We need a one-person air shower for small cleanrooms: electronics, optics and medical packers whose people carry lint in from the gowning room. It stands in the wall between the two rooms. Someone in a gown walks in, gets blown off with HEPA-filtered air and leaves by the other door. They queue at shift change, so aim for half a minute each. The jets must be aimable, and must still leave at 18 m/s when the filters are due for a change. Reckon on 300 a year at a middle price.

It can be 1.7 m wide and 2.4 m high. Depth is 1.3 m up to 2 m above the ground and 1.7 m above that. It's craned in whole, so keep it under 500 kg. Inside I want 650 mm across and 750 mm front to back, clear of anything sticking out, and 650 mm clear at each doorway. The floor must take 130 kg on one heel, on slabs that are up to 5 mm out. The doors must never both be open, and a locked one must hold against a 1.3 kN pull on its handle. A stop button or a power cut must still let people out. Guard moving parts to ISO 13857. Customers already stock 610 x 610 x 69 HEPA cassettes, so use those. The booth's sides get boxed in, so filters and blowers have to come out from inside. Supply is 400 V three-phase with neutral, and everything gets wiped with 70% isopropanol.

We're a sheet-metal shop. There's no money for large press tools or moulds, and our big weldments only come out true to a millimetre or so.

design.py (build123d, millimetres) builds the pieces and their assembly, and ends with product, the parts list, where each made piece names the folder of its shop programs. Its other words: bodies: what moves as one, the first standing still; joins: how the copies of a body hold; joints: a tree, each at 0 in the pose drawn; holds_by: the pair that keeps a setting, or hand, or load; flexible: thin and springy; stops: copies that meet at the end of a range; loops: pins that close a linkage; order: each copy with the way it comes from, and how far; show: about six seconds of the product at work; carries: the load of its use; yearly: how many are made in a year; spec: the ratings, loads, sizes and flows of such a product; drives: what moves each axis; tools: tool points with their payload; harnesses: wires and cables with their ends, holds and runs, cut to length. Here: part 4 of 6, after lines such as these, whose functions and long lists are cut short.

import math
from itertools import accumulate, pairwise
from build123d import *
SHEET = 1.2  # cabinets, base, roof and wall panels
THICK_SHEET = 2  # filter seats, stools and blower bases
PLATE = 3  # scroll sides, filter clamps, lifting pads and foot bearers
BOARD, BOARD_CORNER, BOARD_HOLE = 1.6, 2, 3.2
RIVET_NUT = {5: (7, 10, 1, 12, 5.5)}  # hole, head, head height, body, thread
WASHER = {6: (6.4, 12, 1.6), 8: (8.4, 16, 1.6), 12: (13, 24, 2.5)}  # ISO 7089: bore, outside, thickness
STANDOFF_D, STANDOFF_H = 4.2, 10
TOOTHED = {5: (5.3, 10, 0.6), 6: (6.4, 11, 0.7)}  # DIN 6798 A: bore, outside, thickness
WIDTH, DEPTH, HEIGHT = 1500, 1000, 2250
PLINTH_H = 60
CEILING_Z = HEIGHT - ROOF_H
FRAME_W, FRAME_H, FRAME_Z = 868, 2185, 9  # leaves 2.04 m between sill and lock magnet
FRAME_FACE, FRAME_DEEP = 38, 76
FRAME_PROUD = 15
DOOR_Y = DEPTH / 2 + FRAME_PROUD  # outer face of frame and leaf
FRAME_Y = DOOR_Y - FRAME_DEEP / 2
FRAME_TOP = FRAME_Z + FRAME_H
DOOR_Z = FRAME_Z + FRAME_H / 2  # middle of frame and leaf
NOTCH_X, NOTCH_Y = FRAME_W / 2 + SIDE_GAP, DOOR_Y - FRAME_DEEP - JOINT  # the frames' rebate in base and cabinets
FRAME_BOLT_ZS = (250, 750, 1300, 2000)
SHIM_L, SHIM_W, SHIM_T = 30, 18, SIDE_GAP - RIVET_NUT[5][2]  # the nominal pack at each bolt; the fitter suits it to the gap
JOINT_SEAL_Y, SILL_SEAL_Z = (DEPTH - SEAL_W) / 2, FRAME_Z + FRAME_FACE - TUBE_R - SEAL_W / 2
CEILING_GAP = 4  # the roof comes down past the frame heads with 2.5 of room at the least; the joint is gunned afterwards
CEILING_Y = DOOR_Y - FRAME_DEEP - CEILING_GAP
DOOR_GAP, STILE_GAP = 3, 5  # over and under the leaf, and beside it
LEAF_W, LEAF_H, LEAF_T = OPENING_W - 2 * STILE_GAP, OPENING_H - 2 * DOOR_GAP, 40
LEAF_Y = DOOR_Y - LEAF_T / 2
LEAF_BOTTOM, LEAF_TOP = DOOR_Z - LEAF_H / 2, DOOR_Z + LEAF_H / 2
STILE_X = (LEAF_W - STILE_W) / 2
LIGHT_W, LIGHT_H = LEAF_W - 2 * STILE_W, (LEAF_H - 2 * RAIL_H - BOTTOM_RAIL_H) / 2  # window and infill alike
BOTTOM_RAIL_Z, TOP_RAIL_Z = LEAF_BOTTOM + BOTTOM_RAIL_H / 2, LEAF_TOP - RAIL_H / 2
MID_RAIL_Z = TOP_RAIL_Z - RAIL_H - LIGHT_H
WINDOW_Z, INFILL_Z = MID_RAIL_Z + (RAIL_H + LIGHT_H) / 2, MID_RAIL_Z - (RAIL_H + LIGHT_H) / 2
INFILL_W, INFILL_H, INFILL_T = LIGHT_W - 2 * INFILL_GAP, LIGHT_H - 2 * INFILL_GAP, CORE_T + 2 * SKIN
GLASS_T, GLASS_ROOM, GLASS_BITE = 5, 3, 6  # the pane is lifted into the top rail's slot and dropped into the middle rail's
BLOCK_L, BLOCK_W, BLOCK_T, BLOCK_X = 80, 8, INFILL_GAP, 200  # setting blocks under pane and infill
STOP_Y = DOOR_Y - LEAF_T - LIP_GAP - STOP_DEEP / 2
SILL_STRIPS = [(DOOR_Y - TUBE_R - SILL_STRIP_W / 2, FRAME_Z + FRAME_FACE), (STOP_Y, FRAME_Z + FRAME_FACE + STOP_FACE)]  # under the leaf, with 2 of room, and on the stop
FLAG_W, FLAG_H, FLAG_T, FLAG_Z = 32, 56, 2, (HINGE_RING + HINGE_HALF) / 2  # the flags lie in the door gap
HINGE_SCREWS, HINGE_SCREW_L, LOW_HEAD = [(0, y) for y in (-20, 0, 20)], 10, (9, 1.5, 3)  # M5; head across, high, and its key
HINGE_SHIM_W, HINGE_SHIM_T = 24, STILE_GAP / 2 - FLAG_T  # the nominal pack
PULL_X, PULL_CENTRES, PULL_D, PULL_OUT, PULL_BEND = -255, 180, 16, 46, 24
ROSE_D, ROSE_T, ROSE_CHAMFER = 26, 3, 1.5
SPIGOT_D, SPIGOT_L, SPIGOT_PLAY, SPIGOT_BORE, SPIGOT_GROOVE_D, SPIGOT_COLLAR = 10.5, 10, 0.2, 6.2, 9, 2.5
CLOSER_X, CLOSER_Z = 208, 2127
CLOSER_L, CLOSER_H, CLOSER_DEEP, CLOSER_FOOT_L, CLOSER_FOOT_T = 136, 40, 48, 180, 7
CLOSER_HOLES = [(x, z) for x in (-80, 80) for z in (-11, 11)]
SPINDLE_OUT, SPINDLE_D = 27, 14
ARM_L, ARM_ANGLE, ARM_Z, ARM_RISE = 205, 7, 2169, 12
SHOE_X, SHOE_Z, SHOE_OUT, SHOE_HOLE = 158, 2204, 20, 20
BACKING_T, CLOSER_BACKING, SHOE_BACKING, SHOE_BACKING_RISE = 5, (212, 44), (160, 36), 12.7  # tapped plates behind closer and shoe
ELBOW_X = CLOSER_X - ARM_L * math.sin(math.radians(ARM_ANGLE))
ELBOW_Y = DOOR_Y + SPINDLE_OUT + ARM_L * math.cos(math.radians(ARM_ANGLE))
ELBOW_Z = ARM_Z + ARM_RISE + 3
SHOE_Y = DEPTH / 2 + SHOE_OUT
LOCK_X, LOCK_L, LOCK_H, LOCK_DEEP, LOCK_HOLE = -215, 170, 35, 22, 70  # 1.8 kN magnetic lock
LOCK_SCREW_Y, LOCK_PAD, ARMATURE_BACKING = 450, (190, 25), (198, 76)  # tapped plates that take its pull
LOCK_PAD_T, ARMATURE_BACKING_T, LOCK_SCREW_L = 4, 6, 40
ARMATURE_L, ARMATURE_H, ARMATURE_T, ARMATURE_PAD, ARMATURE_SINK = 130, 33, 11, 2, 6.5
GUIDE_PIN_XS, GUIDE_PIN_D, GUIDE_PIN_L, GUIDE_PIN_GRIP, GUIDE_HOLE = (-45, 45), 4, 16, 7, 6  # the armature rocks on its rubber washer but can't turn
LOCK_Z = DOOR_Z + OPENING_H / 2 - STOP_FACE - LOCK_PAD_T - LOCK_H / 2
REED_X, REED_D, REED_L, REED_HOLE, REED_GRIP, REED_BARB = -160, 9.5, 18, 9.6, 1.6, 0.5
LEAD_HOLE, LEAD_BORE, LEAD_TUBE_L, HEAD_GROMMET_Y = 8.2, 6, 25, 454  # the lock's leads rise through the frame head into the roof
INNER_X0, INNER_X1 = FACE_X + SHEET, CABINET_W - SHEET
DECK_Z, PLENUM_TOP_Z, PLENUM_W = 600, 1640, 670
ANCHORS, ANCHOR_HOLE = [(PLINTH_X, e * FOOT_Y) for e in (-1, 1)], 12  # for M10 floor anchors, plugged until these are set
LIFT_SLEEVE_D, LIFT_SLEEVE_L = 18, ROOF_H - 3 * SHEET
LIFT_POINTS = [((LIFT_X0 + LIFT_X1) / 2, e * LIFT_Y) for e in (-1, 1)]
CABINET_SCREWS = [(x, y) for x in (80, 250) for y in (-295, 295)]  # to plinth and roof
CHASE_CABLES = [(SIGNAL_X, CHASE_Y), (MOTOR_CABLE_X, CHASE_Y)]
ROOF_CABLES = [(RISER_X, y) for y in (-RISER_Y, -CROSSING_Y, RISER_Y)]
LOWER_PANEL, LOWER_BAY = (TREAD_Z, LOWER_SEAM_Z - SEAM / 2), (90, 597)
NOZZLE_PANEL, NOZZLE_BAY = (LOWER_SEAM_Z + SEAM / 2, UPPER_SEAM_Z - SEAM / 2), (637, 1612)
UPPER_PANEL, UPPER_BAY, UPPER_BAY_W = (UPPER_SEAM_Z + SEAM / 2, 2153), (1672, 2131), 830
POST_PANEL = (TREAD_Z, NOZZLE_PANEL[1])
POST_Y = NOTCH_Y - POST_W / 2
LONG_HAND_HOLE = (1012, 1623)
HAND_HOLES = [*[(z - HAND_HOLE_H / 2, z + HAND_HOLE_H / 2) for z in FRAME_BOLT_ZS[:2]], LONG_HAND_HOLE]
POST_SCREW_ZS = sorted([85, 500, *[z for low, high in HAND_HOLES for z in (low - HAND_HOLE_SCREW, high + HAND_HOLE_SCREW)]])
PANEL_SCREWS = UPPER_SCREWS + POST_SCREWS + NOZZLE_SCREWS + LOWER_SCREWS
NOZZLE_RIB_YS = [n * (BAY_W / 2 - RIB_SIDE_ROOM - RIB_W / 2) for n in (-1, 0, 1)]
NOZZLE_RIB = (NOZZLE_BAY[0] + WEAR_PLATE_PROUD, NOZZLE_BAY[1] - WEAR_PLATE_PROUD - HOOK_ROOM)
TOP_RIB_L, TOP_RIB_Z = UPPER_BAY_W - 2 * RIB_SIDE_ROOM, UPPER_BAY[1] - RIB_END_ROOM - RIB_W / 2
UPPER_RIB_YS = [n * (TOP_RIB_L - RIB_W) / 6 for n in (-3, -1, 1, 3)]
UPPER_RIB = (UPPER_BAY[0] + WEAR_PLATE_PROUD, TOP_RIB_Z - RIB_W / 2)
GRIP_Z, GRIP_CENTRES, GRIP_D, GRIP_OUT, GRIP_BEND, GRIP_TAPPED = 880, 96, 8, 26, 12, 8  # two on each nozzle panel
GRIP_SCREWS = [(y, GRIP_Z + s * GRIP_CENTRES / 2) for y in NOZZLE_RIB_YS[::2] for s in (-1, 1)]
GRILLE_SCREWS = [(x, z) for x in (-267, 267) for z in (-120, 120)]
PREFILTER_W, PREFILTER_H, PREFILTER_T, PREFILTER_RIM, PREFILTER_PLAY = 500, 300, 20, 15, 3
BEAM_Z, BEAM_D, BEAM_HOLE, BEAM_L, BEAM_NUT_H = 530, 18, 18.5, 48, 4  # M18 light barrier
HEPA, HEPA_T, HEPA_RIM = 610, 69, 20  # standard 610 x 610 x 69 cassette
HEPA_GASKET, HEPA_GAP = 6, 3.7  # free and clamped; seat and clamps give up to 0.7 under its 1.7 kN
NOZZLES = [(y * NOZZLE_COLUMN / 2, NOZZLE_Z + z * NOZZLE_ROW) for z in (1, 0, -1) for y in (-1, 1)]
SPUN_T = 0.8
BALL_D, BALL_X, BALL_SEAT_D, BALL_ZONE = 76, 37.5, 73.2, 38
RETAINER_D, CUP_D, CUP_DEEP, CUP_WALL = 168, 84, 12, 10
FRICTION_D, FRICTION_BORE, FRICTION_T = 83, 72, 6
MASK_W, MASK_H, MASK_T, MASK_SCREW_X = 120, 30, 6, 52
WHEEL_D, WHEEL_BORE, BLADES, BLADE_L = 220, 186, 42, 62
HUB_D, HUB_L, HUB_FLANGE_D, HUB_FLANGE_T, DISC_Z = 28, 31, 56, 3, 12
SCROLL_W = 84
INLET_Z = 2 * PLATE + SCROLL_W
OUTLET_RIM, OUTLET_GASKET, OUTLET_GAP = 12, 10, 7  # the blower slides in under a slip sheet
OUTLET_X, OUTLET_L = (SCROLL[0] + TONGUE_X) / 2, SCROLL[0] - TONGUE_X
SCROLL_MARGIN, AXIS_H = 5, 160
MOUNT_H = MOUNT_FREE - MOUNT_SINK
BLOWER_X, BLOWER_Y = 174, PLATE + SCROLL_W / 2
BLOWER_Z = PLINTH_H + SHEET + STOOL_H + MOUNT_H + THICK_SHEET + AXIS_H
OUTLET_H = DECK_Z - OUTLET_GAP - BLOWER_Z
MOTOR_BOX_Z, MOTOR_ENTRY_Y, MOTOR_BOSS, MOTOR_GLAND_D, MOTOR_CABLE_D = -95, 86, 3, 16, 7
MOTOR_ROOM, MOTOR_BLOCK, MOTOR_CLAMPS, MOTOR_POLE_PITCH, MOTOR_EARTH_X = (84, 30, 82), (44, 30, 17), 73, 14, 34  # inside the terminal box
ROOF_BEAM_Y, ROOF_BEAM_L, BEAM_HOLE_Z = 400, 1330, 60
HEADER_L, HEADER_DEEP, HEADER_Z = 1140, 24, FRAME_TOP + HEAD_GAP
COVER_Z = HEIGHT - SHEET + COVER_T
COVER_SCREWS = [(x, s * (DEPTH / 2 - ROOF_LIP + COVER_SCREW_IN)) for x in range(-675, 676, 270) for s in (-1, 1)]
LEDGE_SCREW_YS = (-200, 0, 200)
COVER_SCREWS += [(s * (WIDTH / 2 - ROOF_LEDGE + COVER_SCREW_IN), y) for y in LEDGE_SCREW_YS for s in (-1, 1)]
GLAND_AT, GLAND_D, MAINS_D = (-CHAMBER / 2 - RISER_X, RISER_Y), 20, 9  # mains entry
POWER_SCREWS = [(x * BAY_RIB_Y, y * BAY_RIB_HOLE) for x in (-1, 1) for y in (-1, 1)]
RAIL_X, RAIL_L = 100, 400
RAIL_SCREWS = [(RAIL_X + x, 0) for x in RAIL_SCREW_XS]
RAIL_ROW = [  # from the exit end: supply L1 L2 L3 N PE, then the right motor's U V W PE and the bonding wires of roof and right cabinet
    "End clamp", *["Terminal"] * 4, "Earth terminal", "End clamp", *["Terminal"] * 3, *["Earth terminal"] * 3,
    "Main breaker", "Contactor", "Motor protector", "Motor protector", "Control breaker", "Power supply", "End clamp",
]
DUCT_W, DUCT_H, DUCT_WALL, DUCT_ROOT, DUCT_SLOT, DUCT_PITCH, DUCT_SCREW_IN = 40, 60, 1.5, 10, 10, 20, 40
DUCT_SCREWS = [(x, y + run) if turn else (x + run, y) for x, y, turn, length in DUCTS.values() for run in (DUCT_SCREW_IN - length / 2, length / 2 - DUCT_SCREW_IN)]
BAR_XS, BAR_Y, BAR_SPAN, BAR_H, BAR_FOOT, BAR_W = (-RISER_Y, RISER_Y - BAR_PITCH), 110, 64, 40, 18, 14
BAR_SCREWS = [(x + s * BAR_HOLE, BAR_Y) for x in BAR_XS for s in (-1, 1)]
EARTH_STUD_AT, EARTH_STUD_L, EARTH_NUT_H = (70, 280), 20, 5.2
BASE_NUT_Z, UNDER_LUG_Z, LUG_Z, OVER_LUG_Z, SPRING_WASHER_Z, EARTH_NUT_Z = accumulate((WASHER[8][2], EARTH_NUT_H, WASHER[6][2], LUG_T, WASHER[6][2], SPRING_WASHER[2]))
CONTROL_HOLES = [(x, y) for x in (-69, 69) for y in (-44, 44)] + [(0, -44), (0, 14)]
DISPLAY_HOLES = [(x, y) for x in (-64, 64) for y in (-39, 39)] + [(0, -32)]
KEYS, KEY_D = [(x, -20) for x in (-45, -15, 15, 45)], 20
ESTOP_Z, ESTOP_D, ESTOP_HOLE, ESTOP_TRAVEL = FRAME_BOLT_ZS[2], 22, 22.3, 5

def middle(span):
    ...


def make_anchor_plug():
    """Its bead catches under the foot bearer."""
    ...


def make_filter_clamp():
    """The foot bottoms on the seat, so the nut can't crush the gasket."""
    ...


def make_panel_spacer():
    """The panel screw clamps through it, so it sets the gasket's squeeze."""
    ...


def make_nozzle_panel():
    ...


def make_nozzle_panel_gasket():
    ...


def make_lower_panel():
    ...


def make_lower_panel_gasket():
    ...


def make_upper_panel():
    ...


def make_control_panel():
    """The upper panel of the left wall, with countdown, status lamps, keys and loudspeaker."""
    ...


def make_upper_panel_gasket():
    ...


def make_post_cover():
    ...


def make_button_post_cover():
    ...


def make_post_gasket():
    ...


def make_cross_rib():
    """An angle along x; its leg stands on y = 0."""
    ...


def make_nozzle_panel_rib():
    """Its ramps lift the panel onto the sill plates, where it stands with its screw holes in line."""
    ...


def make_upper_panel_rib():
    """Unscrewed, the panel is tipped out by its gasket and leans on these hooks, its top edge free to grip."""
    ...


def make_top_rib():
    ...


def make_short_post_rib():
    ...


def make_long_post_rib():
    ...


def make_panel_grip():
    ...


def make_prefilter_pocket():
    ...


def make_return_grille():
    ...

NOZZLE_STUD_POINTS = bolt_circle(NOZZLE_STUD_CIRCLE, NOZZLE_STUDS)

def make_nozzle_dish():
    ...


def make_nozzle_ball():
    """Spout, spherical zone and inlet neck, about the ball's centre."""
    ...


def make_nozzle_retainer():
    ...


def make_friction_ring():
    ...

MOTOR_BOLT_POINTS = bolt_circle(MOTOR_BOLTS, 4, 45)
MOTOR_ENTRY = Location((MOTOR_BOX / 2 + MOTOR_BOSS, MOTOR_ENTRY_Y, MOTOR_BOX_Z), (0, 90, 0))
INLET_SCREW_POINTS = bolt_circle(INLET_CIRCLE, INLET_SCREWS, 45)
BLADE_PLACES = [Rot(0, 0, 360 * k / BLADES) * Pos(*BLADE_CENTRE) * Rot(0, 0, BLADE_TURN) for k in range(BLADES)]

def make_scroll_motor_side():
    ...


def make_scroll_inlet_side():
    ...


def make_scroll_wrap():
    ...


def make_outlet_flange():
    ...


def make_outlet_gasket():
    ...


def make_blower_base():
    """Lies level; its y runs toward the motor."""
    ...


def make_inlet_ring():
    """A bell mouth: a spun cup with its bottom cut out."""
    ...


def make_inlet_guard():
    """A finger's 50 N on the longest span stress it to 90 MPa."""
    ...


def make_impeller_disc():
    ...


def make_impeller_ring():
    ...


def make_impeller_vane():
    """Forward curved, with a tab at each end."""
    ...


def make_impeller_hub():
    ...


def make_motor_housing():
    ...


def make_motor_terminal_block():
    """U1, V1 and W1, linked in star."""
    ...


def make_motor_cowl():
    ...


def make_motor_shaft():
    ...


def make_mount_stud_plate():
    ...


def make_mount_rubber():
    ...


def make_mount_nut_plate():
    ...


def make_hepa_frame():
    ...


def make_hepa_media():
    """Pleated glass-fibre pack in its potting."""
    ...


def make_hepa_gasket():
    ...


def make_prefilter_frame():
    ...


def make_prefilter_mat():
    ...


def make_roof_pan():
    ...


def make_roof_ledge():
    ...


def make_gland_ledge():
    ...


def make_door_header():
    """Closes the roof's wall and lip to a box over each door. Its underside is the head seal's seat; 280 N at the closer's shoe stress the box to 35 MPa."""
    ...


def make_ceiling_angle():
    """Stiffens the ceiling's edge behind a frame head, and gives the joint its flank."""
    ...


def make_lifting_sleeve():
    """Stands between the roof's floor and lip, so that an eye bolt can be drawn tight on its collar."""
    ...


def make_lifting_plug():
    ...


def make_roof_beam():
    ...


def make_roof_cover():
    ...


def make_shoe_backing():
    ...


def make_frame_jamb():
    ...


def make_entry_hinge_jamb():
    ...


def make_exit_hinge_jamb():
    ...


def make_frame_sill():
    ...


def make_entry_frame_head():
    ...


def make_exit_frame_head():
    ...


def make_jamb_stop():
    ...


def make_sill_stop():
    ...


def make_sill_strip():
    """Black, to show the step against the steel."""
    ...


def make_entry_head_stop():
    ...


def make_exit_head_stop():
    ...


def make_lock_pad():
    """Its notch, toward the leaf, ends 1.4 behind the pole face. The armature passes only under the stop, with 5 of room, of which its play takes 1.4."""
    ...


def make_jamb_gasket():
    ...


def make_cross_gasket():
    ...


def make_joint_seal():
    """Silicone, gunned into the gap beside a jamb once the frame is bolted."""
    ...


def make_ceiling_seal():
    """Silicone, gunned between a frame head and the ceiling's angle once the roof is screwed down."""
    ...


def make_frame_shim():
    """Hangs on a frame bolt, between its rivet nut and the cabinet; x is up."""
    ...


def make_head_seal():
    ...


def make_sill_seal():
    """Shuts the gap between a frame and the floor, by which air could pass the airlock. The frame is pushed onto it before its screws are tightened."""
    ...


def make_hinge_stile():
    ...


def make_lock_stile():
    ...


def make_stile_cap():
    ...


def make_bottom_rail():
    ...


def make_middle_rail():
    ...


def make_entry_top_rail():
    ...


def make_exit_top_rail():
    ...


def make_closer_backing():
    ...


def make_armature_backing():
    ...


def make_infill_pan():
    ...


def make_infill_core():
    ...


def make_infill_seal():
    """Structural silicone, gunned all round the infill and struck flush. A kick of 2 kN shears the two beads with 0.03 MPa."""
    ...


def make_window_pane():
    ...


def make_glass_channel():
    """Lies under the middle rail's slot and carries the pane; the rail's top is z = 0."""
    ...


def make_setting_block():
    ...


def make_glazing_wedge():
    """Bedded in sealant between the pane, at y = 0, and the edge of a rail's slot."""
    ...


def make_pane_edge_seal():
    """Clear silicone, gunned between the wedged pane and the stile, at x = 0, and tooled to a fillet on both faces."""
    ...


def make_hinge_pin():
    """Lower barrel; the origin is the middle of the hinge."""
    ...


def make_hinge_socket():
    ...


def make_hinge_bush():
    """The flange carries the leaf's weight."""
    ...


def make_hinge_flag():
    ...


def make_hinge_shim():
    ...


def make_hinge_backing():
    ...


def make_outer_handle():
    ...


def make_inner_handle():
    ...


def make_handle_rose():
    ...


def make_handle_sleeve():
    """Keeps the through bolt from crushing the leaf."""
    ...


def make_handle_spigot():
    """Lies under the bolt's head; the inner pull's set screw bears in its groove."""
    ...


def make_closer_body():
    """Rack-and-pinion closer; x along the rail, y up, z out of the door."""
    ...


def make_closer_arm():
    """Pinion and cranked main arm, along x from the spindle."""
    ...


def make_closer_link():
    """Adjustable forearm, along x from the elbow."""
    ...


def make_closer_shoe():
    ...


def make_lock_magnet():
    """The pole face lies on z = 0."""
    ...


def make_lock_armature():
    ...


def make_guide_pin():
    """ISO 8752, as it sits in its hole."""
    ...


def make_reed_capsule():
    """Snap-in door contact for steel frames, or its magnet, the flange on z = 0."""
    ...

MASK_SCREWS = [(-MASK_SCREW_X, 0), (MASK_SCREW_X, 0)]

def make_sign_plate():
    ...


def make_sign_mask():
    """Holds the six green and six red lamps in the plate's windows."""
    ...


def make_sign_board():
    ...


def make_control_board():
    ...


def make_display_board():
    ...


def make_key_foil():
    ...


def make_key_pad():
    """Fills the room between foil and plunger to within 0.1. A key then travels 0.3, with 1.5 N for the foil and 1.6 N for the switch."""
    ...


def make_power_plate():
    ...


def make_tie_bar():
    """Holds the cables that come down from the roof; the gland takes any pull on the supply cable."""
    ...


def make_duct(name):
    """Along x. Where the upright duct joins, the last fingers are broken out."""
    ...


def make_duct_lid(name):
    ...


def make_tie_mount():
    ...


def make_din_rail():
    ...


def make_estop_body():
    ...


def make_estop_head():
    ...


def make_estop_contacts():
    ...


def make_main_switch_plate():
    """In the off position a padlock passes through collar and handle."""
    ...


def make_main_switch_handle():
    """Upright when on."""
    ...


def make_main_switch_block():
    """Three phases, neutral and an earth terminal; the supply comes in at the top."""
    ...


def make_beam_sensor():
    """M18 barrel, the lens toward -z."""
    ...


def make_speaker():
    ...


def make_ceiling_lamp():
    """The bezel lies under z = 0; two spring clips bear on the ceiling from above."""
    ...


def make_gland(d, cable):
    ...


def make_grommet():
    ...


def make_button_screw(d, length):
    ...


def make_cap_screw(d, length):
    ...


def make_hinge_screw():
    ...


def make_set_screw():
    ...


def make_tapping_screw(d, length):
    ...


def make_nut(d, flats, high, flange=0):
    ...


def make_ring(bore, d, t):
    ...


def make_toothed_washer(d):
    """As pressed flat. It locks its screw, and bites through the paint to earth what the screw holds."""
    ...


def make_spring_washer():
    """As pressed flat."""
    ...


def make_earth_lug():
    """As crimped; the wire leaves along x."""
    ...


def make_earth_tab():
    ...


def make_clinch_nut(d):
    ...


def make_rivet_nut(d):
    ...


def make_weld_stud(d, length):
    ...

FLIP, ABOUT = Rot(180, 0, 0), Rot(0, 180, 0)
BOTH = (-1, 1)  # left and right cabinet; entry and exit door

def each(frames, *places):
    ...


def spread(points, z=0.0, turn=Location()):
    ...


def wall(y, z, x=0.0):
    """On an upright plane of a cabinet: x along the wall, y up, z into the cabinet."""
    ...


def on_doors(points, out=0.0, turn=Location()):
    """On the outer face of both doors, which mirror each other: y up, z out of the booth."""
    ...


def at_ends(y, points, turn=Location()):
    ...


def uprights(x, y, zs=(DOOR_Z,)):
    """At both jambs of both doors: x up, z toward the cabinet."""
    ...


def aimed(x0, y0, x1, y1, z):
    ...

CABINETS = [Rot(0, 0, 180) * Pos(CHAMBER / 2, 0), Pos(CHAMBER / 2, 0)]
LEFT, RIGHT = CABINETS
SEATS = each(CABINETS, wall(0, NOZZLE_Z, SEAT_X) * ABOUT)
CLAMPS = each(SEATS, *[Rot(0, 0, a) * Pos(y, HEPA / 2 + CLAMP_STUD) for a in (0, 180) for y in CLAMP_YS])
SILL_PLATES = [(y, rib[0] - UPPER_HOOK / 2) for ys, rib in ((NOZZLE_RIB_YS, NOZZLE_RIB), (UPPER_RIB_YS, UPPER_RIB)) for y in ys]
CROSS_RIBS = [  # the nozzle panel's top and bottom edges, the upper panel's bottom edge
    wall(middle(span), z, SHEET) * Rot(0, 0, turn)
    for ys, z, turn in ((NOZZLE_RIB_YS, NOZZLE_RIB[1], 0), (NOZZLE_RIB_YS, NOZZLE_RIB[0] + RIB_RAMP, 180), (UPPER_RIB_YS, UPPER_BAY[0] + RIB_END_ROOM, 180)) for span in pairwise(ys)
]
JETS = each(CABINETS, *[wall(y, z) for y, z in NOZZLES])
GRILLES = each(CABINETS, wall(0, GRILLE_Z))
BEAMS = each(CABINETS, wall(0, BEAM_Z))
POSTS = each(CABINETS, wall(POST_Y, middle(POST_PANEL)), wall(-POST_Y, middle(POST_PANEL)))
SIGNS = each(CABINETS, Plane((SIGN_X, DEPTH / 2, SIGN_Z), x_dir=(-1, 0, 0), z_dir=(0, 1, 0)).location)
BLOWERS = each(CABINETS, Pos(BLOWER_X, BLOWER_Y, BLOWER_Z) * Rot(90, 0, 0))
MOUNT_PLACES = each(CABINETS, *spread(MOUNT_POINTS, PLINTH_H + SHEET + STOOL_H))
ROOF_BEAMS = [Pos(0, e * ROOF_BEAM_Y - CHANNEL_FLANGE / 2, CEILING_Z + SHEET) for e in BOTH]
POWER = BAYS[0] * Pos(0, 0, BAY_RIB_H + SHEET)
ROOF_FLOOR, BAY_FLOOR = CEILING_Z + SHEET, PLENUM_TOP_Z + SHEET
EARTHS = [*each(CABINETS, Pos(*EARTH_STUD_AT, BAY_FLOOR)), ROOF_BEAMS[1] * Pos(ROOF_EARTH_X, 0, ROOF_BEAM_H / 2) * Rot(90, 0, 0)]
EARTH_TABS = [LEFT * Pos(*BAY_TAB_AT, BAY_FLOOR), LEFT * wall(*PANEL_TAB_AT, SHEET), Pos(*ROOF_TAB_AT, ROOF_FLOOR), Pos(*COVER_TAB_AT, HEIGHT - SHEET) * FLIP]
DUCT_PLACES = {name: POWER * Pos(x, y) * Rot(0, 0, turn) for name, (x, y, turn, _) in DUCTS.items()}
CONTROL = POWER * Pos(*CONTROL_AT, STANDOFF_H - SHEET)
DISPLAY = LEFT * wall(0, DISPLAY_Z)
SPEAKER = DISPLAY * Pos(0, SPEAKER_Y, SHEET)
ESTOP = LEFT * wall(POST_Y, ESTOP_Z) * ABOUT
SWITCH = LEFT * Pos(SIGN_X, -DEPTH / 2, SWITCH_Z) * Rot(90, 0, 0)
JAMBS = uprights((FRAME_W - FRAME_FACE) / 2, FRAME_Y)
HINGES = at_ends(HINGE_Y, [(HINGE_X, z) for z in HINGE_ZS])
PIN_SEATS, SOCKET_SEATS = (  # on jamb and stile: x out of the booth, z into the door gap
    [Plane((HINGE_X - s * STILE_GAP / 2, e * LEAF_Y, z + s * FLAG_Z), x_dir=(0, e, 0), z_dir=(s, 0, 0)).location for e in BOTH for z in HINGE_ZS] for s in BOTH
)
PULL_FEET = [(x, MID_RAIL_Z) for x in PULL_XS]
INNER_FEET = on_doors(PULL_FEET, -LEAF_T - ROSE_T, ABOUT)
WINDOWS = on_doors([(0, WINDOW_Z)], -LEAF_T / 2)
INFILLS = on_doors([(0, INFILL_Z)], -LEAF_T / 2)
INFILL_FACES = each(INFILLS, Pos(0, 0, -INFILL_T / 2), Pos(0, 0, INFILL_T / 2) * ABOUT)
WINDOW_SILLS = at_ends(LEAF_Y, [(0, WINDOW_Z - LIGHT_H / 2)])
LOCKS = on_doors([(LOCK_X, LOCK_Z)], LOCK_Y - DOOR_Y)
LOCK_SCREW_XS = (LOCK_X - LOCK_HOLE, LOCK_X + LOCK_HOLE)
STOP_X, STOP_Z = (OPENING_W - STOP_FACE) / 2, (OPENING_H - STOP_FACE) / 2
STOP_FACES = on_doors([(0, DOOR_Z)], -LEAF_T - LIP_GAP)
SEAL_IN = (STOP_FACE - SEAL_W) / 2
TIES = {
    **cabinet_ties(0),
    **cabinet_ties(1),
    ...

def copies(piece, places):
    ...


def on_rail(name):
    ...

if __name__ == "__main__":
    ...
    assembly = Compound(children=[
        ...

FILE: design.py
        *copies(make_clinch_nut(6), each(CABINETS, *spread(CABINET_SCREWS, PLINTH_H - SHEET, FLIP))),  # Plinth nut
        *copies(make_toothed_washer(6), each(CABINETS, *spread(CABINET_SCREWS, PLINTH_H + SHEET))),  # Plinth washer
        *copies(make_button_screw(6, 8), each(CABINETS, *spread(CABINET_SCREWS, PLINTH_H + SHEET + TOOTHED[6][2]))),  # Plinth screw
        *copies(make_anchor_plug(), each(CABINETS, *spread(ANCHORS, PLINTH_H + SHEET))),  # Anchor plug
        *copies(make_grommet(), each(CABINETS, *spread(CHASE_CABLES, DECK_Z + SHEET), *spread(CHASE_CABLES, BAY_FLOOR), *spread(ROOF_CABLES, CEILING_Z))),  # Cabinet grommet
        *copies(make_tie_mount(), [place for _, place in TIES.values()]),  # Tie mount

        *copies(make_sign_plate(), SIGNS),  # Sign plate
        *copies(make_sign_mask(), each(SIGNS, Pos(0, 0, -SHEET - MASK_T))),  # Sign mask
        *copies(make_sign_board(), each(SIGNS, Pos(0, 0, -SHEET - MASK_T - BOARD))),  # Sign board
        *copies(make_tapping_screw(2.5, 7), each(SIGNS, *spread(MASK_SCREWS, -SHEET - MASK_T - BOARD, FLIP))),  # Sign screw

        *copies(make_clinch_nut(6), each(MOUNT_PLACES, Pos(0, 0, -THICK_SHEET) * FLIP)),  # Stool nut
        *copies(make_mount_stud_plate(), MOUNT_PLACES),  # Mount stud plate
        *copies(make_mount_rubber(), MOUNT_PLACES),  # Mount rubber
        *copies(make_mount_nut_plate(), MOUNT_PLACES),  # Mount nut plate
        *copies(make_button_screw(6, 8), each(MOUNT_PLACES, Pos(0, 0, MOUNT_H + THICK_SHEET))),  # Mount screw
        *copies(make_blower_base(), each(CABINETS, Pos(BLOWER_X, BLOWER_Y, BLOWER_Z - AXIS_H - THICK_SHEET))),  # Blower base
        *copies(make_scroll_motor_side(), BLOWERS),  # Scroll motor side
        *copies(make_scroll_wrap(), each(BLOWERS, Pos(0, 0, PLATE))),  # Scroll wrap
        *copies(make_scroll_inlet_side(), each(BLOWERS, Pos(0, 0, PLATE + SCROLL_W))),  # Scroll inlet side
        *copies(make_outlet_flange(), each(CABINETS, Pos(BLOWER_X + OUTLET_X, 0, BLOWER_Z + OUTLET_H - PLATE))),  # Outlet flange
        *copies(make_outlet_gasket(), each(CABINETS, Pos(BLOWER_X + OUTLET_X, 0, DECK_Z - OUTLET_GASKET))),  # Outlet gasket
        *copies(make_inlet_ring(), each(BLOWERS, Pos(0, 0, INLET_Z))),  # Inlet ring
        *copies(make_inlet_guard(), each(BLOWERS, Pos(0, 0, INLET_Z + SHEET))),  # Inlet guard
        *copies(make_button_screw(3, 8), each(BLOWERS, *spread(INLET_SCREW_POINTS, INLET_Z + SHEET + PLATE))),  # Inlet screw
        *copies(make_motor_housing(), BLOWERS),  # Motor housing
        *copies(make_motor_cowl(), BLOWERS),  # Motor cowl
        *copies(make_motor_terminal_block(), each(BLOWERS, MOTOR_ENTRY * Pos(0, 0, -MOTOR_CLAMPS))),  # Motor terminal block
        *copies(make_motor_shaft(), BLOWERS),  # Motor shaft
        *copies(make_gland(MOTOR_GLAND_D, MOTOR_CABLE_D), each(BLOWERS, MOTOR_ENTRY)),  # Motor gland
        *copies(make_button_screw(6, 12), each(BLOWERS, *spread(MOTOR_BOLT_POINTS, PLATE))),  # Motor screw
        *copies(make_impeller_hub(), each(BLOWERS, Rot(0, 0, 90))),  # Impeller hub
        *copies(make_impeller_disc(), each(BLOWERS, Pos(0, 0, DISC_Z))),  # Impeller disc
        *copies(make_impeller_vane(), each(BLOWERS, *[Pos(0, 0, DISC_Z + SHEET + BLADE_L / 2) * place for place in BLADE_PLACES])),  # Impeller vane
        *copies(make_impeller_ring(), each(BLOWERS, Pos(0, 0, DISC_Z + SHEET + BLADE_L))),  # Impeller ring
        *copies(make_ring(5.3, 25, 1.5), each(BLOWERS, Pos(0, 0, HUB_L))),  # Hub washer
        *copies(make_cap_screw(5, 12), each(BLOWERS, Pos(0, 0, HUB_L + 1.5))),  # Hub screw

        *copies(make_hepa_frame(), each(SEATS, Pos(0, 0, HEPA_GAP))),  # HEPA filter frame
        *copies(make_hepa_media(), each(SEATS, Pos(0, 0, HEPA_GAP + HEPA_T / 2))),  # HEPA filter media
        *copies(make_hepa_gasket(), each(SEATS, Pos(0, 0, HEPA_GAP - HEPA_GASKET))),  # HEPA filter gasket
        *copies(make_weld_stud(6, 16), CLAMPS),  # Clamp stud
        *copies(make_filter_clamp(), CLAMPS),  # Filter clamp
        *copies(make_nut(6, 10, 6, 14.2), each(CLAMPS, Pos(0, 0, PLATE))),  # Clamp nut

        *copies(make_nozzle_panel(), each(CABINETS, wall(0, middle(NOZZLE_PANEL)))),  # Nozzle panel
        *copies(make_nozzle_panel_rib(), each(CABINETS, *[wall(y, middle(NOZZLE_RIB), SHEET) for y in NOZZLE_RIB_YS])),  # Nozzle panel rib
        *copies(make_cross_rib(), each(CABINETS, *CROSS_RIBS)),  # Cross rib
        *copies(make_panel_grip(), each(CABINETS, *[wall(y, GRIP_Z) * FLIP * Rot(0, 0, 90) for y in NOZZLE_RIB_YS[::2]])),  # Panel grip
        *copies(make_button_screw(4, 8), each(CABINETS, *[wall(y, z, 2 * SHEET) for y, z in GRIP_SCREWS])),  # Grip screw
        *copies(make_nozzle_panel_gasket(), each(CABINETS, wall(0, middle(NOZZLE_PANEL), SHEET))),  # Nozzle panel gasket
        *copies(make_nozzle_dish(), JETS),  # Nozzle dish
        *copies(make_nozzle_ball(), each(JETS, Pos(0, 0, BALL_X))),  # Nozzle ball
        *copies(make_friction_ring(), each(JETS, Pos(0, 0, BALL_X + CUP_DEEP - FRICTION_T))),  # Friction ring
        *copies(make_nozzle_retainer(), each(JETS, Pos(0, 0, SHEET))),  # Nozzle retainer
        *copies(make_weld_stud(3, 8), each(JETS, *spread(NOZZLE_STUD_POINTS))),  # Nozzle stud
        *copies(make_nut(3, 5.5, 2.4), each(JETS, *spread(NOZZLE_STUD_POINTS, SHEET + SPUN_T))),  # Nozzle nut

        *copies(make_lower_panel(), each(CABINETS, wall(0, middle(LOWER_PANEL)))),  # Lower panel
        *copies(make_lower_panel_gasket(), each(CABINETS, wall(0, middle(LOWER_PANEL), SHEET))),  # Lower panel gasket
        *copies(make_prefilter_pocket(), each(GRILLES, Pos(0, 0, SHEET + PREFILTER_T) * ABOUT)),  # Prefilter pocket
        *copies(make_prefilter_frame(), GRILLES),  # Prefilter frame
        *copies(make_prefilter_mat(), each(GRILLES, Pos(0, 0, PREFILTER_T / 2))),  # Prefilter mat
        *copies(make_return_grille(), each(GRILLES, Pos(0, 0, -SHEET))),  # Return grille
        *copies(make_clinch_nut(4), each(GRILLES, *spread(GRILLE_SCREWS, SHEET))),  # Grille nut
        *copies(make_button_screw(4, 8), each(GRILLES, *spread(GRILLE_SCREWS, -SHEET, FLIP))),  # Grille screw
        BEAMS[0] * make_beam_sensor(),  # Beam receiver-1
        BEAMS[1] * make_beam_sensor(),  # Beam emitter-1
        *copies(make_nut(BEAM_D, 24, BEAM_NUT_H), each(BEAMS, Pos(0, 0, -BEAM_NUT_H), Pos(0, 0, SHEET))),  # Beam nut

        POSTS[0] * make_button_post_cover(),  # Button post cover-1
        *copies(make_post_cover(), POSTS[1:]),  # Post cover
        *copies(make_short_post_rib(), each(POSTS, *[Pos(0, middle(hole) - middle(POST_PANEL), SHEET) for hole in HAND_HOLES[:-1]])),  # Short post rib
        *copies(make_long_post_rib(), each(POSTS, Pos(0, middle(LONG_HAND_HOLE) - middle(POST_PANEL), SHEET))),  # Long post rib
        *copies(make_post_gasket(), each(POSTS, Pos(0, 0, SHEET))),  # Post gasket
        ESTOP * make_estop_body(),  # Emergency stop body-1
        ESTOP * make_estop_head(),  # Emergency stop head-1
        ESTOP * Pos(0, 0, -SHEET - 6) * make_ring(ESTOP_D, 29, 6),  # Emergency stop nut-1
        ESTOP * make_estop_contacts(),  # Emergency stop contacts-1
        LEFT * wall(0, middle(UPPER_PANEL)) * make_control_panel(),  # Control panel-1
        RIGHT * wall(0, middle(UPPER_PANEL)) * make_upper_panel(),  # Upper panel-1
        *copies(make_upper_panel_rib(), each(CABINETS, *[wall(y, middle(UPPER_RIB), SHEET) * Rot(0, 0, 180) for y in UPPER_RIB_YS])),  # Upper panel rib
        *copies(make_top_rib(), each(CABINETS, wall(0, TOP_RIB_Z, SHEET) * Rot(0, 0, 90))),  # Top rib
        *copies(make_upper_panel_gasket(), each(CABINETS, wall(0, middle(UPPER_PANEL), SHEET))),  # Upper panel gasket
        *copies(make_panel_spacer(), each(CABINETS, *[wall(y, z, SHEET) for y, z in PANEL_SCREWS])),  # Panel spacer
        *copies(make_button_screw(4, 10), each(CABINETS, *[wall(y, z) * FLIP for y, z in PANEL_SCREWS])),  # Panel screw
        DISPLAY * ABOUT * make_key_foil(),  # Key foil-1
        *copies(make_key_pad(), each([DISPLAY], *spread(KEYS))),  # Key pad
        DISPLAY * Pos(0, 0, STANDOFF_H + BOARD) * ABOUT * make_display_board(),  # Display board-1
        *copies(make_ring(3, STANDOFF_D, STANDOFF_H), each([DISPLAY], *spread(DISPLAY_HOLES))),  # Display standoff
        *copies(make_button_screw(3, 6), each([DISPLAY], *spread(DISPLAY_HOLES, STANDOFF_H + BOARD))),  # Display screw
        SPEAKER * make_speaker(),  # Loudspeaker-1

        SWITCH * make_main_switch_plate(),  # Main switch plate-1
        SWITCH * make_main_switch_handle(),  # Main switch handle-1
        SWITCH * Pos(0, 0, -SHEET - 6) * make_ring(ESTOP_D, 29, 6),  # Main switch nut-1
        SWITCH * make_main_switch_block(),  # Main switch block-1
        POWER * make_power_plate(),  # Power plate-1
        *copies(make_clinch_nut(6), each([POWER], *spread(POWER_SCREWS, -2 * SHEET, FLIP))),  # Power plate nut
        *copies(make_button_screw(6, 12), each([POWER], *spread(POWER_SCREWS))),  # Power plate screw
        *copies(make_weld_stud(6, EARTH_STUD_L), EARTHS),  # Earth stud
        *copies(make_ring(*WASHER[8]), EARTHS),  # Earth seat washer
        *copies(make_nut(6, 10, EARTH_NUT_H), each(EARTHS, Pos(0, 0, BASE_NUT_Z))),  # Earth base nut
        *copies(make_ring(*WASHER[6]), each(EARTHS, Pos(0, 0, UNDER_LUG_Z), Pos(0, 0, OVER_LUG_Z))),  # Earth washer
        *copies(make_earth_lug(), each(EARTHS, Pos(0, 0, LUG_Z))),  # Earth lug
        *copies(make_spring_washer(), each(EARTHS, Pos(0, 0, SPRING_WASHER_Z))),  # Earth lock washer
        *copies(make_nut(6, 10, EARTH_NUT_H), each(EARTHS, Pos(0, 0, EARTH_NUT_Z))),  # Earth nut
        *copies(make_earth_tab(), EARTH_TABS),  # Earth tab
        POWER * Pos(RAIL_X, 0) * make_din_rail(),  # DIN rail-1
        *copies(make_clinch_nut(4), each([POWER], *spread(RAIL_SCREWS + DUCT_SCREWS + BAR_SCREWS, -SHEET, FLIP))),  # Rail nut
        *copies(make_button_screw(4, 8), each([POWER], *spread(RAIL_SCREWS, 1), *spread(DUCT_SCREWS, DUCT_WALL), *spread(BAR_SCREWS, SHEET))),  # Rail screw
        *copies(make_tie_bar(), [POWER * Pos(x, BAR_Y) for x in BAR_XS]),  # Tie bar
        DUCT_PLACES["Upper"] * make_duct("Upper"),  # Upper duct-1
        DUCT_PLACES["Lower"] * make_duct("Lower"),  # Lower duct-1
        DUCT_PLACES["Upright"] * make_duct("Upright"),  # Upright duct-1
        DUCT_PLACES["Upper"] * Pos(0, 0, DUCT_H) * make_duct_lid("Upper"),  # Upper duct lid-1
        DUCT_PLACES["Lower"] * Pos(0, 0, DUCT_H) * make_duct_lid("Lower"),  # Lower duct lid-1
        DUCT_PLACES["Upright"] * Pos(0, 0, DUCT_H) * make_duct_lid("Upright"),  # Upright duct lid-1
        *on_rail("End clamp"),  # End clamp
        *on_rail("Earth terminal"),  # Earth terminal
        *on_rail("Terminal"),  # Terminal
        *on_rail("Main breaker"),  # Main breaker
        *on_rail("Contactor"),  # Contactor
        *on_rail("Motor protector"),  # Motor protector
        *on_rail("Control breaker"),  # Control breaker
        *on_rail("Power supply"),  # Power supply
        CONTROL * make_control_board(),  # Control board-1
        *copies(make_ring(3, STANDOFF_D, STANDOFF_H), each([CONTROL], *spread(CONTROL_HOLES, -STANDOFF_H))),  # Board standoff
        *copies(make_button_screw(3, 6), each([CONTROL], *spread(CONTROL_HOLES, BOARD))),  # Board screw

        Pos(0, 0, CEILING_Z) * make_roof_pan(),  # Roof pan-1
        LEFT * Pos(INNER_X1, 0, HEIGHT - SHEET) * make_gland_ledge(),  # Gland ledge-1
        RIGHT * Pos(INNER_X1, 0, HEIGHT - SHEET) * make_roof_ledge(),  # Roof ledge-1
        *copies(make_door_header(), [Rot(0, 0, a) * Pos(0, SHEET - DEPTH / 2, HEADER_Z) for a in (0, 180)]),  # Door header
        *copies(make_ceiling_angle(), [Rot(0, 0, a) * Pos(0, CEILING_Y, ROOF_FLOOR) for a in (180, 0)]),  # Ceiling angle
        *copies(make_lifting_sleeve(), each(CABINETS, *spread(LIFT_POINTS, ROOF_FLOOR + LIFT_SLEEVE_L / 2))),  # Lifting sleeve
        *copies(make_lifting_plug(), each(CABINETS, *spread(LIFT_POINTS, COVER_Z))),  # Lifting plug
        *copies(make_roof_beam(), ROOF_BEAMS),  # Roof beam
        *copies(make_grommet(), each(ROOF_BEAMS, Pos(LOCK_X, 0, BEAM_HOLE_Z) * Rot(90, 0, 0))),  # Beam grommet
        *copies(make_shoe_backing(), on_doors([(SHOE_X, SHOE_Z + SHOE_BACKING_RISE)], -FRAME_PROUD - SHEET - BACKING_T)),  # Shoe backing
        *copies(make_clinch_nut(6), each(CABINETS, *spread(CABINET_SCREWS, CEILING_Z - SHEET, FLIP))),  # Roof nut
        *copies(make_button_screw(6, 8), each(CABINETS, *spread(CABINET_SCREWS, CEILING_Z + SHEET))),  # Roof screw
        Pos(0, 0, CEILING_Z) * make_ceiling_lamp(),  # Ceiling lamp-1
        Pos(0, 0, HEIGHT - SHEET) * make_roof_cover(),  # Roof cover-1
        *copies(make_clinch_nut(4), spread(COVER_SCREWS, HEIGHT - 2 * SHEET, FLIP)),  # Cover nut
        *copies(make_button_screw(4, 8), spread(COVER_SCREWS, COVER_Z)),  # Cover screw
        Pos(*GLAND_AT, HEIGHT - SHEET) * make_gland(GLAND_D, MAINS_D),  # Mains gland-1
        Pos(*GLAND_AT, HEIGHT - 2 * SHEET) * FLIP * make_nut(GLAND_D, 26, 6),  # Gland nut-1

        *copies(make_frame_jamb(), JAMBS[::2]),  # Frame jamb
        JAMBS[1] * make_entry_hinge_jamb(),  # Entry hinge jamb-1
        JAMBS[3] * make_exit_hinge_jamb(),  # Exit hinge jamb-1
        *copies(make_frame_sill(), at_ends(FRAME_Y, [(0, FRAME_Z + FRAME_FACE / 2)], FLIP)),  # Frame sill
        Pos(0, -FRAME_Y, FRAME_TOP - FRAME_FACE / 2) * make_entry_frame_head(),  # Entry frame head-1
        Pos(0, FRAME_Y, FRAME_TOP - FRAME_FACE / 2) * make_exit_frame_head(),  # Exit frame head-1
        *copies(make_jamb_stop(), uprights(STOP_X, STOP_Y)),  # Jamb stop
        *copies(make_sill_stop(), at_ends(STOP_Y, [(0, DOOR_Z - STOP_Z)], FLIP)),  # Sill stop
        *copies(make_sill_strip(), [Pos(0, e * y, z) for e in BOTH for y, z in SILL_STRIPS]),  # Sill strip
        Pos(0, -STOP_Y, DOOR_Z + STOP_Z) * make_entry_head_stop(),  # Entry head stop-1
        Pos(0, STOP_Y, DOOR_Z + STOP_Z) * make_exit_head_stop(),  # Exit head stop-1
        *copies(make_rivet_nut(5), uprights(FRAME_W / 2, FRAME_Y, FRAME_BOLT_ZS)),  # Frame rivet nut
        *copies(make_frame_shim(), uprights(NOTCH_X - SHIM_T, FRAME_Y, FRAME_BOLT_ZS)),  # Frame shim
        *copies(make_toothed_washer(5), uprights(NOTCH_X + SHEET, FRAME_Y, FRAME_BOLT_ZS)),  # Frame washer
        *copies(make_cap_screw(5, 20), uprights(NOTCH_X + SHEET + TOOTHED[5][2], FRAME_Y, FRAME_BOLT_ZS)),  # Frame screw
        *copies(make_jamb_gasket(), [face * Rot(0, 0, -90 * e * s) * Pos(0, SEAL_IN - STOP_X) for e, face in zip(BOTH, STOP_FACES) for s in BOTH]),  # Jamb gasket
        *copies(make_cross_gasket(), each(STOP_FACES, *[Rot(0, 0, a) * Pos(0, SEAL_IN - STOP_Z) for a in (0, 180)])),  # Cross gasket

        *copies(make_joint_seal(), each(uprights(FRAME_W / 2, JOINT_SEAL_Y), Rot(0, 0, 90))),  # Joint seal
        *copies(make_head_seal(), at_ends(JOINT_SEAL_Y - 2 * SHEET, [(0, FRAME_TOP)], Rot(0, 0, 90))),  # Head seal
        *copies(make_sill_seal(), on_doors([(0, SILL_SEAL_Z)], -FRAME_DEEP, ABOUT * Rot(0, 0, 90))),  # Sill seal
        *copies(make_ceiling_seal(), at_ends(CEILING_Y + CEILING_GAP / 2, [(0, CEILING_Z)])),  # Ceiling seal
        *copies(make_grommet(), at_ends(HEAD_GROMMET_Y, [(LOCK_X, FRAME_TOP)])),  # Head grommet
        *copies(make_ring(LEAD_BORE, LEAD_HOLE - 0.2, LEAD_TUBE_L), at_ends(LOCK_SCREW_Y, [(LOCK_X, LOCK_Z + LOCK_H / 2)])),  # Lead tube
        *copies(make_hinge_pin(), HINGES),  # Hinge pin
        *copies(make_hinge_flag(), each(PIN_SEATS, Pos(0, 0, HINGE_SHIM_T))),  # Frame hinge flag
        *copies(make_hinge_backing(), each(PIN_SEATS + SOCKET_SEATS, Pos(0, 0, -SHEET - BACKING_T))),  # Hinge backing
        *copies(make_hinge_shim(), PIN_SEATS + SOCKET_SEATS),  # Hinge shim
        *copies(make_hinge_screw(), each(PIN_SEATS + SOCKET_SEATS, *spread(HINGE_SCREWS, HINGE_SHIM_T + FLAG_T))),  # Hinge screw
        *copies(make_lock_magnet(), LOCKS),  # Lock magnet
        *copies(make_lock_pad(), [Pos(LOCK_X, e * LOCK_SCREW_Y, LOCK_Z + LOCK_H / 2) * Rot(0, 0, a) for e, a in zip(BOTH, (180, 0))]),  # Lock pad
        *copies(make_cap_screw(4, LOCK_SCREW_L), at_ends(LOCK_SCREW_Y, [(x, LOCK_Z - LOCK_H / 2 + 2) for x in LOCK_SCREW_XS], FLIP)),  # Lock screw
        *copies(make_reed_capsule(), at_ends(LEAF_Y, [(REED_X, LEAF_TOP + DOOR_GAP)], FLIP)),  # Door sensor

        *copies(make_hinge_stile(), at_ends(LEAF_Y, [(STILE_X, DOOR_Z)])),  # Hinge stile
        *copies(make_lock_stile(), at_ends(LEAF_Y, [(-STILE_X, DOOR_Z)])),  # Lock stile
        *copies(make_stile_cap(), at_ends(LEAF_Y, [(s * STILE_X, z) for z in (LEAF_BOTTOM, LEAF_TOP - SHEET) for s in BOTH])),  # Stile cap
        *copies(make_bottom_rail(), at_ends(LEAF_Y, [(0, BOTTOM_RAIL_Z)])),  # Bottom rail
        *copies(make_middle_rail(), at_ends(LEAF_Y, [(0, MID_RAIL_Z)])),  # Middle rail
        Pos(0, -LEAF_Y, TOP_RAIL_Z) * make_entry_top_rail(),  # Entry top rail-1
        Pos(0, LEAF_Y, TOP_RAIL_Z) * make_exit_top_rail(),  # Exit top rail-1
        *copies(make_closer_backing(), on_doors([(CLOSER_X, CLOSER_Z)], -SHEET - BACKING_T)),  # Closer backing
        *copies(make_infill_pan(), INFILL_FACES),  # Infill pan
        *copies(make_infill_core(), INFILLS),  # Infill core
        *copies(make_infill_seal(), INFILL_FACES),  # Infill seal
        *copies(make_setting_block(), at_ends(LEAF_Y, [(s * BLOCK_X, INFILL_Z - (INFILL_H + BLOCK_T) / 2) for s in BOTH])),  # Infill block
        *copies(make_glass_channel(), WINDOW_SILLS),  # Glass channel
        *copies(make_setting_block(), each(WINDOW_SILLS, *[Pos(s * BLOCK_X, 0, -GLASS_BITE - BLOCK_T / 2) for s in BOTH])),  # Setting block
        *copies(make_window_pane(), WINDOWS),  # Window pane
        *copies(make_pane_edge_seal(), [Pos(0, e * LEAF_Y, WINDOW_Z) * Rot(90, a, 0) * Pos(-LIGHT_W / 2, 0) for e in BOTH for a in (0, 180)]),  # Pane edge seal
        *copies(make_glazing_wedge(), each(each(WINDOW_SILLS, Location(), Pos(0, 0, LIGHT_H) * ABOUT), *[Rot(0, 0, a) * Pos(0, GLASS_T / 2) for a in (180, 0)])),  # Glazing wedge
        *copies(make_hinge_socket(), HINGES),  # Hinge socket
        *copies(make_hinge_bush(), HINGES),  # Hinge bush
        *copies(make_hinge_flag(), each(SOCKET_SEATS, Pos(0, 0, HINGE_SHIM_T))),  # Door hinge flag
        *copies(make_outer_handle(), on_doors([(PULL_X, MID_RAIL_Z)], ROSE_T)),  # Outer handle
        *copies(make_inner_handle(), on_doors([(PULL_X, MID_RAIL_Z)], -LEAF_T - ROSE_T, ABOUT)),  # Inner handle
        *copies(make_handle_rose(), each(on_doors(PULL_FEET), Location(), Pos(0, 0, -LEAF_T) * ABOUT)),  # Handle rose
        *copies(make_handle_sleeve(), on_doors(PULL_FEET)),  # Handle sleeve
        *copies(make_handle_spigot(), INNER_FEET),  # Handle spigot
        *copies(make_cap_screw(6, 65), each(INNER_FEET, Pos(0, 0, SPIGOT_L))),  # Handle bolt
        *copies(make_set_screw(), each(INNER_FEET, Pos(0, -PULL_D / 2 - 0.5, SPIGOT_L / 2) * Rot(90, 0, 0))),  # Handle set screw
        *copies(make_lock_armature(), LOCKS),  # Lock armature
        *copies(make_guide_pin(), each(LOCKS, *[Pos(x, 0, ARMATURE_T - GUIDE_PIN_GRIP) for x in GUIDE_PIN_XS])),  # Armature guide pin
        *copies(make_ring(6.4, 18, ARMATURE_PAD), each(LOCKS, Pos(0, 0, ARMATURE_T))),  # Armature washer
        *copies(make_ring(*WASHER[6]), each(LOCKS, Pos(0, 0, ARMATURE_T + ARMATURE_PAD))),  # Armature spacer
        *copies(make_armature_backing(), on_doors([(LOCK_X, TOP_RAIL_Z)], SHEET - LEAF_T)),  # Armature backing
        *copies(make_cap_screw(6, 16), each(LOCKS, Pos(0, 0, ARMATURE_SINK) * ABOUT)),  # Armature screw
        *copies(make_reed_capsule(), at_ends(LEAF_Y, [(REED_X, LEAF_TOP)])),  # Sensor magnet
        *copies(make_closer_body(), on_doors([(CLOSER_X, CLOSER_Z)])),  # Closer body
        *copies(make_closer_arm(), aimed(CLOSER_X, DOOR_Y + SPINDLE_OUT, ELBOW_X, ELBOW_Y, ARM_Z)),  # Closer arm
        *copies(make_closer_link(), aimed(ELBOW_X, ELBOW_Y, SHOE_X, SHOE_Y, ELBOW_Z)),  # Closer link
        *copies(make_closer_shoe(), on_doors([(SHOE_X, SHOE_Z)], -FRAME_PROUD)),  # Closer shoe
        *copies(make_button_screw(5, 16), on_doors([(CLOSER_X + x, CLOSER_Z + z) for x, z in CLOSER_HOLES], CLOSER_FOOT_T)),  # Closer screw
        *copies(make_button_screw(5, 12), on_doors([(SHOE_X + s * SHOE_HOLE, SHOE_Z) for s in BOTH], 4 - FRAME_PROUD)),  # Shoe screw
    ])


# ================================================================ the product
STAINLESS, PAINT = "stainless steel 304", "#c9cfd4 paint"
Z_UP, Z_DOWN = [0, 0, 1], [0, 0, -1]


def made(material, finish, *names):
    return {name: {"folder": name.lower().replace(" ", "_"), "material": material, "finish": finish} for name in names}


def standard(size, *names, finish="stainless steel"):
    return {name: {"bought": size, "finish": finish} for name in names}


def unit(name, material, finish, grams, *threads):
    return {"bought": name, "material": material, "finish": finish, "grams": grams, **({"threads": list(threads)} if threads else {})}


def thread(male, d, pitch, z0, z1, at=(0, 0)):
    return {"male": male, "d": d, "pitch": pitch, "from": [*at, z0], "to": [*at, z1]}


def rivet_nut(d, pitch, grams):
    length, threaded = RIVET_NUT[d][3:]
    return unit(f"blind rivet nut M{d}, flat head, sheet 0.5-3, stainless", STAINLESS, "stainless steel", grams, thread(False, d, pitch, threaded - length, -length))


def one(name, k=0):
    return f"{name}-{k + 1}"


def batch(name, count, k=0):
    """The copies of a piece that belong to cabinet, door or nozzle k."""
    return [one(name, k * count + i) for i in range(count)]


def put(what, way=None, travel=60):
    return {"put": [what] if isinstance(what, str) else what, **({"from": way, "travel": travel} if way else {})}


def carry(what, *moves):
    return {"put": [what] if isinstance(what, str) else what, "path": list(moves)}


def gunned(what):
    return {**put(what), "in_place": "poured"}


def group(name, *steps):
    return {"group": name, "steps": list(steps)}


def joined(how, firsts, seconds):
    """One join for each of firsts: all to the same copy, or pair by pair."""
    firsts = [firsts] if isinstance(firsts, str) else firsts
    return [[a, b, how] for a, b in zip(firsts, [seconds] * len(firsts) if isinstance(seconds, str) else seconds)]


def point(place, z=0.0):
    return [round(v, 2) for v in (place * Pos(0, 0, z)).position]


def mounts(*words):
    """The tie mounts whose names hold all of these words."""
    return [one("Tie mount", n) for n, name in enumerate(TIES) if set(words) <= set(name.split())]


def spacers(k, screws):
    return [one("Panel spacer", k * len(PANEL_SCREWS) + PANEL_SCREWS.index(screw)) for screw in screws]


def cross_ribs(k):
    """Those of a cabinet's nozzle panel, and those of its upper panel."""
    ribs, upper = batch("Cross rib", len(CROSS_RIBS), k), len(UPPER_RIB_YS) - 1
    return ribs[:-upper], ribs[-upper:]


def wear_plates(k):
    return [*batch("Hook plate", len(NOZZLE_RIB_YS), k), *batch("Sill plate", len(SILL_PLATES), k)]


def under_lug(n):
    return [one("Earth seat washer", n), one("Earth base nut", n), one("Earth washer", 2 * n)]


def lug_and_nut(n):
    return [one("Earth lug", n), one("Earth washer", 2 * n + 1), one("Earth lock washer", n), one("Earth nut", n)]


def post_ribs(n):
    return [*batch("Short post rib", len(HAND_HOLES) - 1, n), one("Long post rib", n)]


def post_spacers(n):
    return spacers(n // 2, [(-BOTH[n % 2] * POST_Y, z) for z in POST_SCREW_ZS])


COVER_NUTS, LIP_NUTS = batch("Cover nut", len(COVER_SCREWS)), len(COVER_SCREWS) - 2 * len(LEDGE_SCREW_YS)
PLATE_SCREWS = len(RAIL_SCREWS + DUCT_SCREWS + BAR_SCREWS)
UPPER_PANELS = ["Control panel-1", "Upper panel-1"]
LEDGES = ["Gland ledge-1", "Roof ledge-1"]
POST_COVERS = ["Button post cover-1", *batch("Post cover", 3)]
BEAM_SENSORS = ["Beam receiver-1", "Beam emitter-1"]
RAIL_COPIES = [one(name, RAIL_ROW[:i].count(name)) for i, name in enumerate(RAIL_ROW)]
JETS_A_SIDE = len(NOZZLES)
ON_LEAF = 2  # the hinges' backings, shims and screws count through both frames, then both leaves
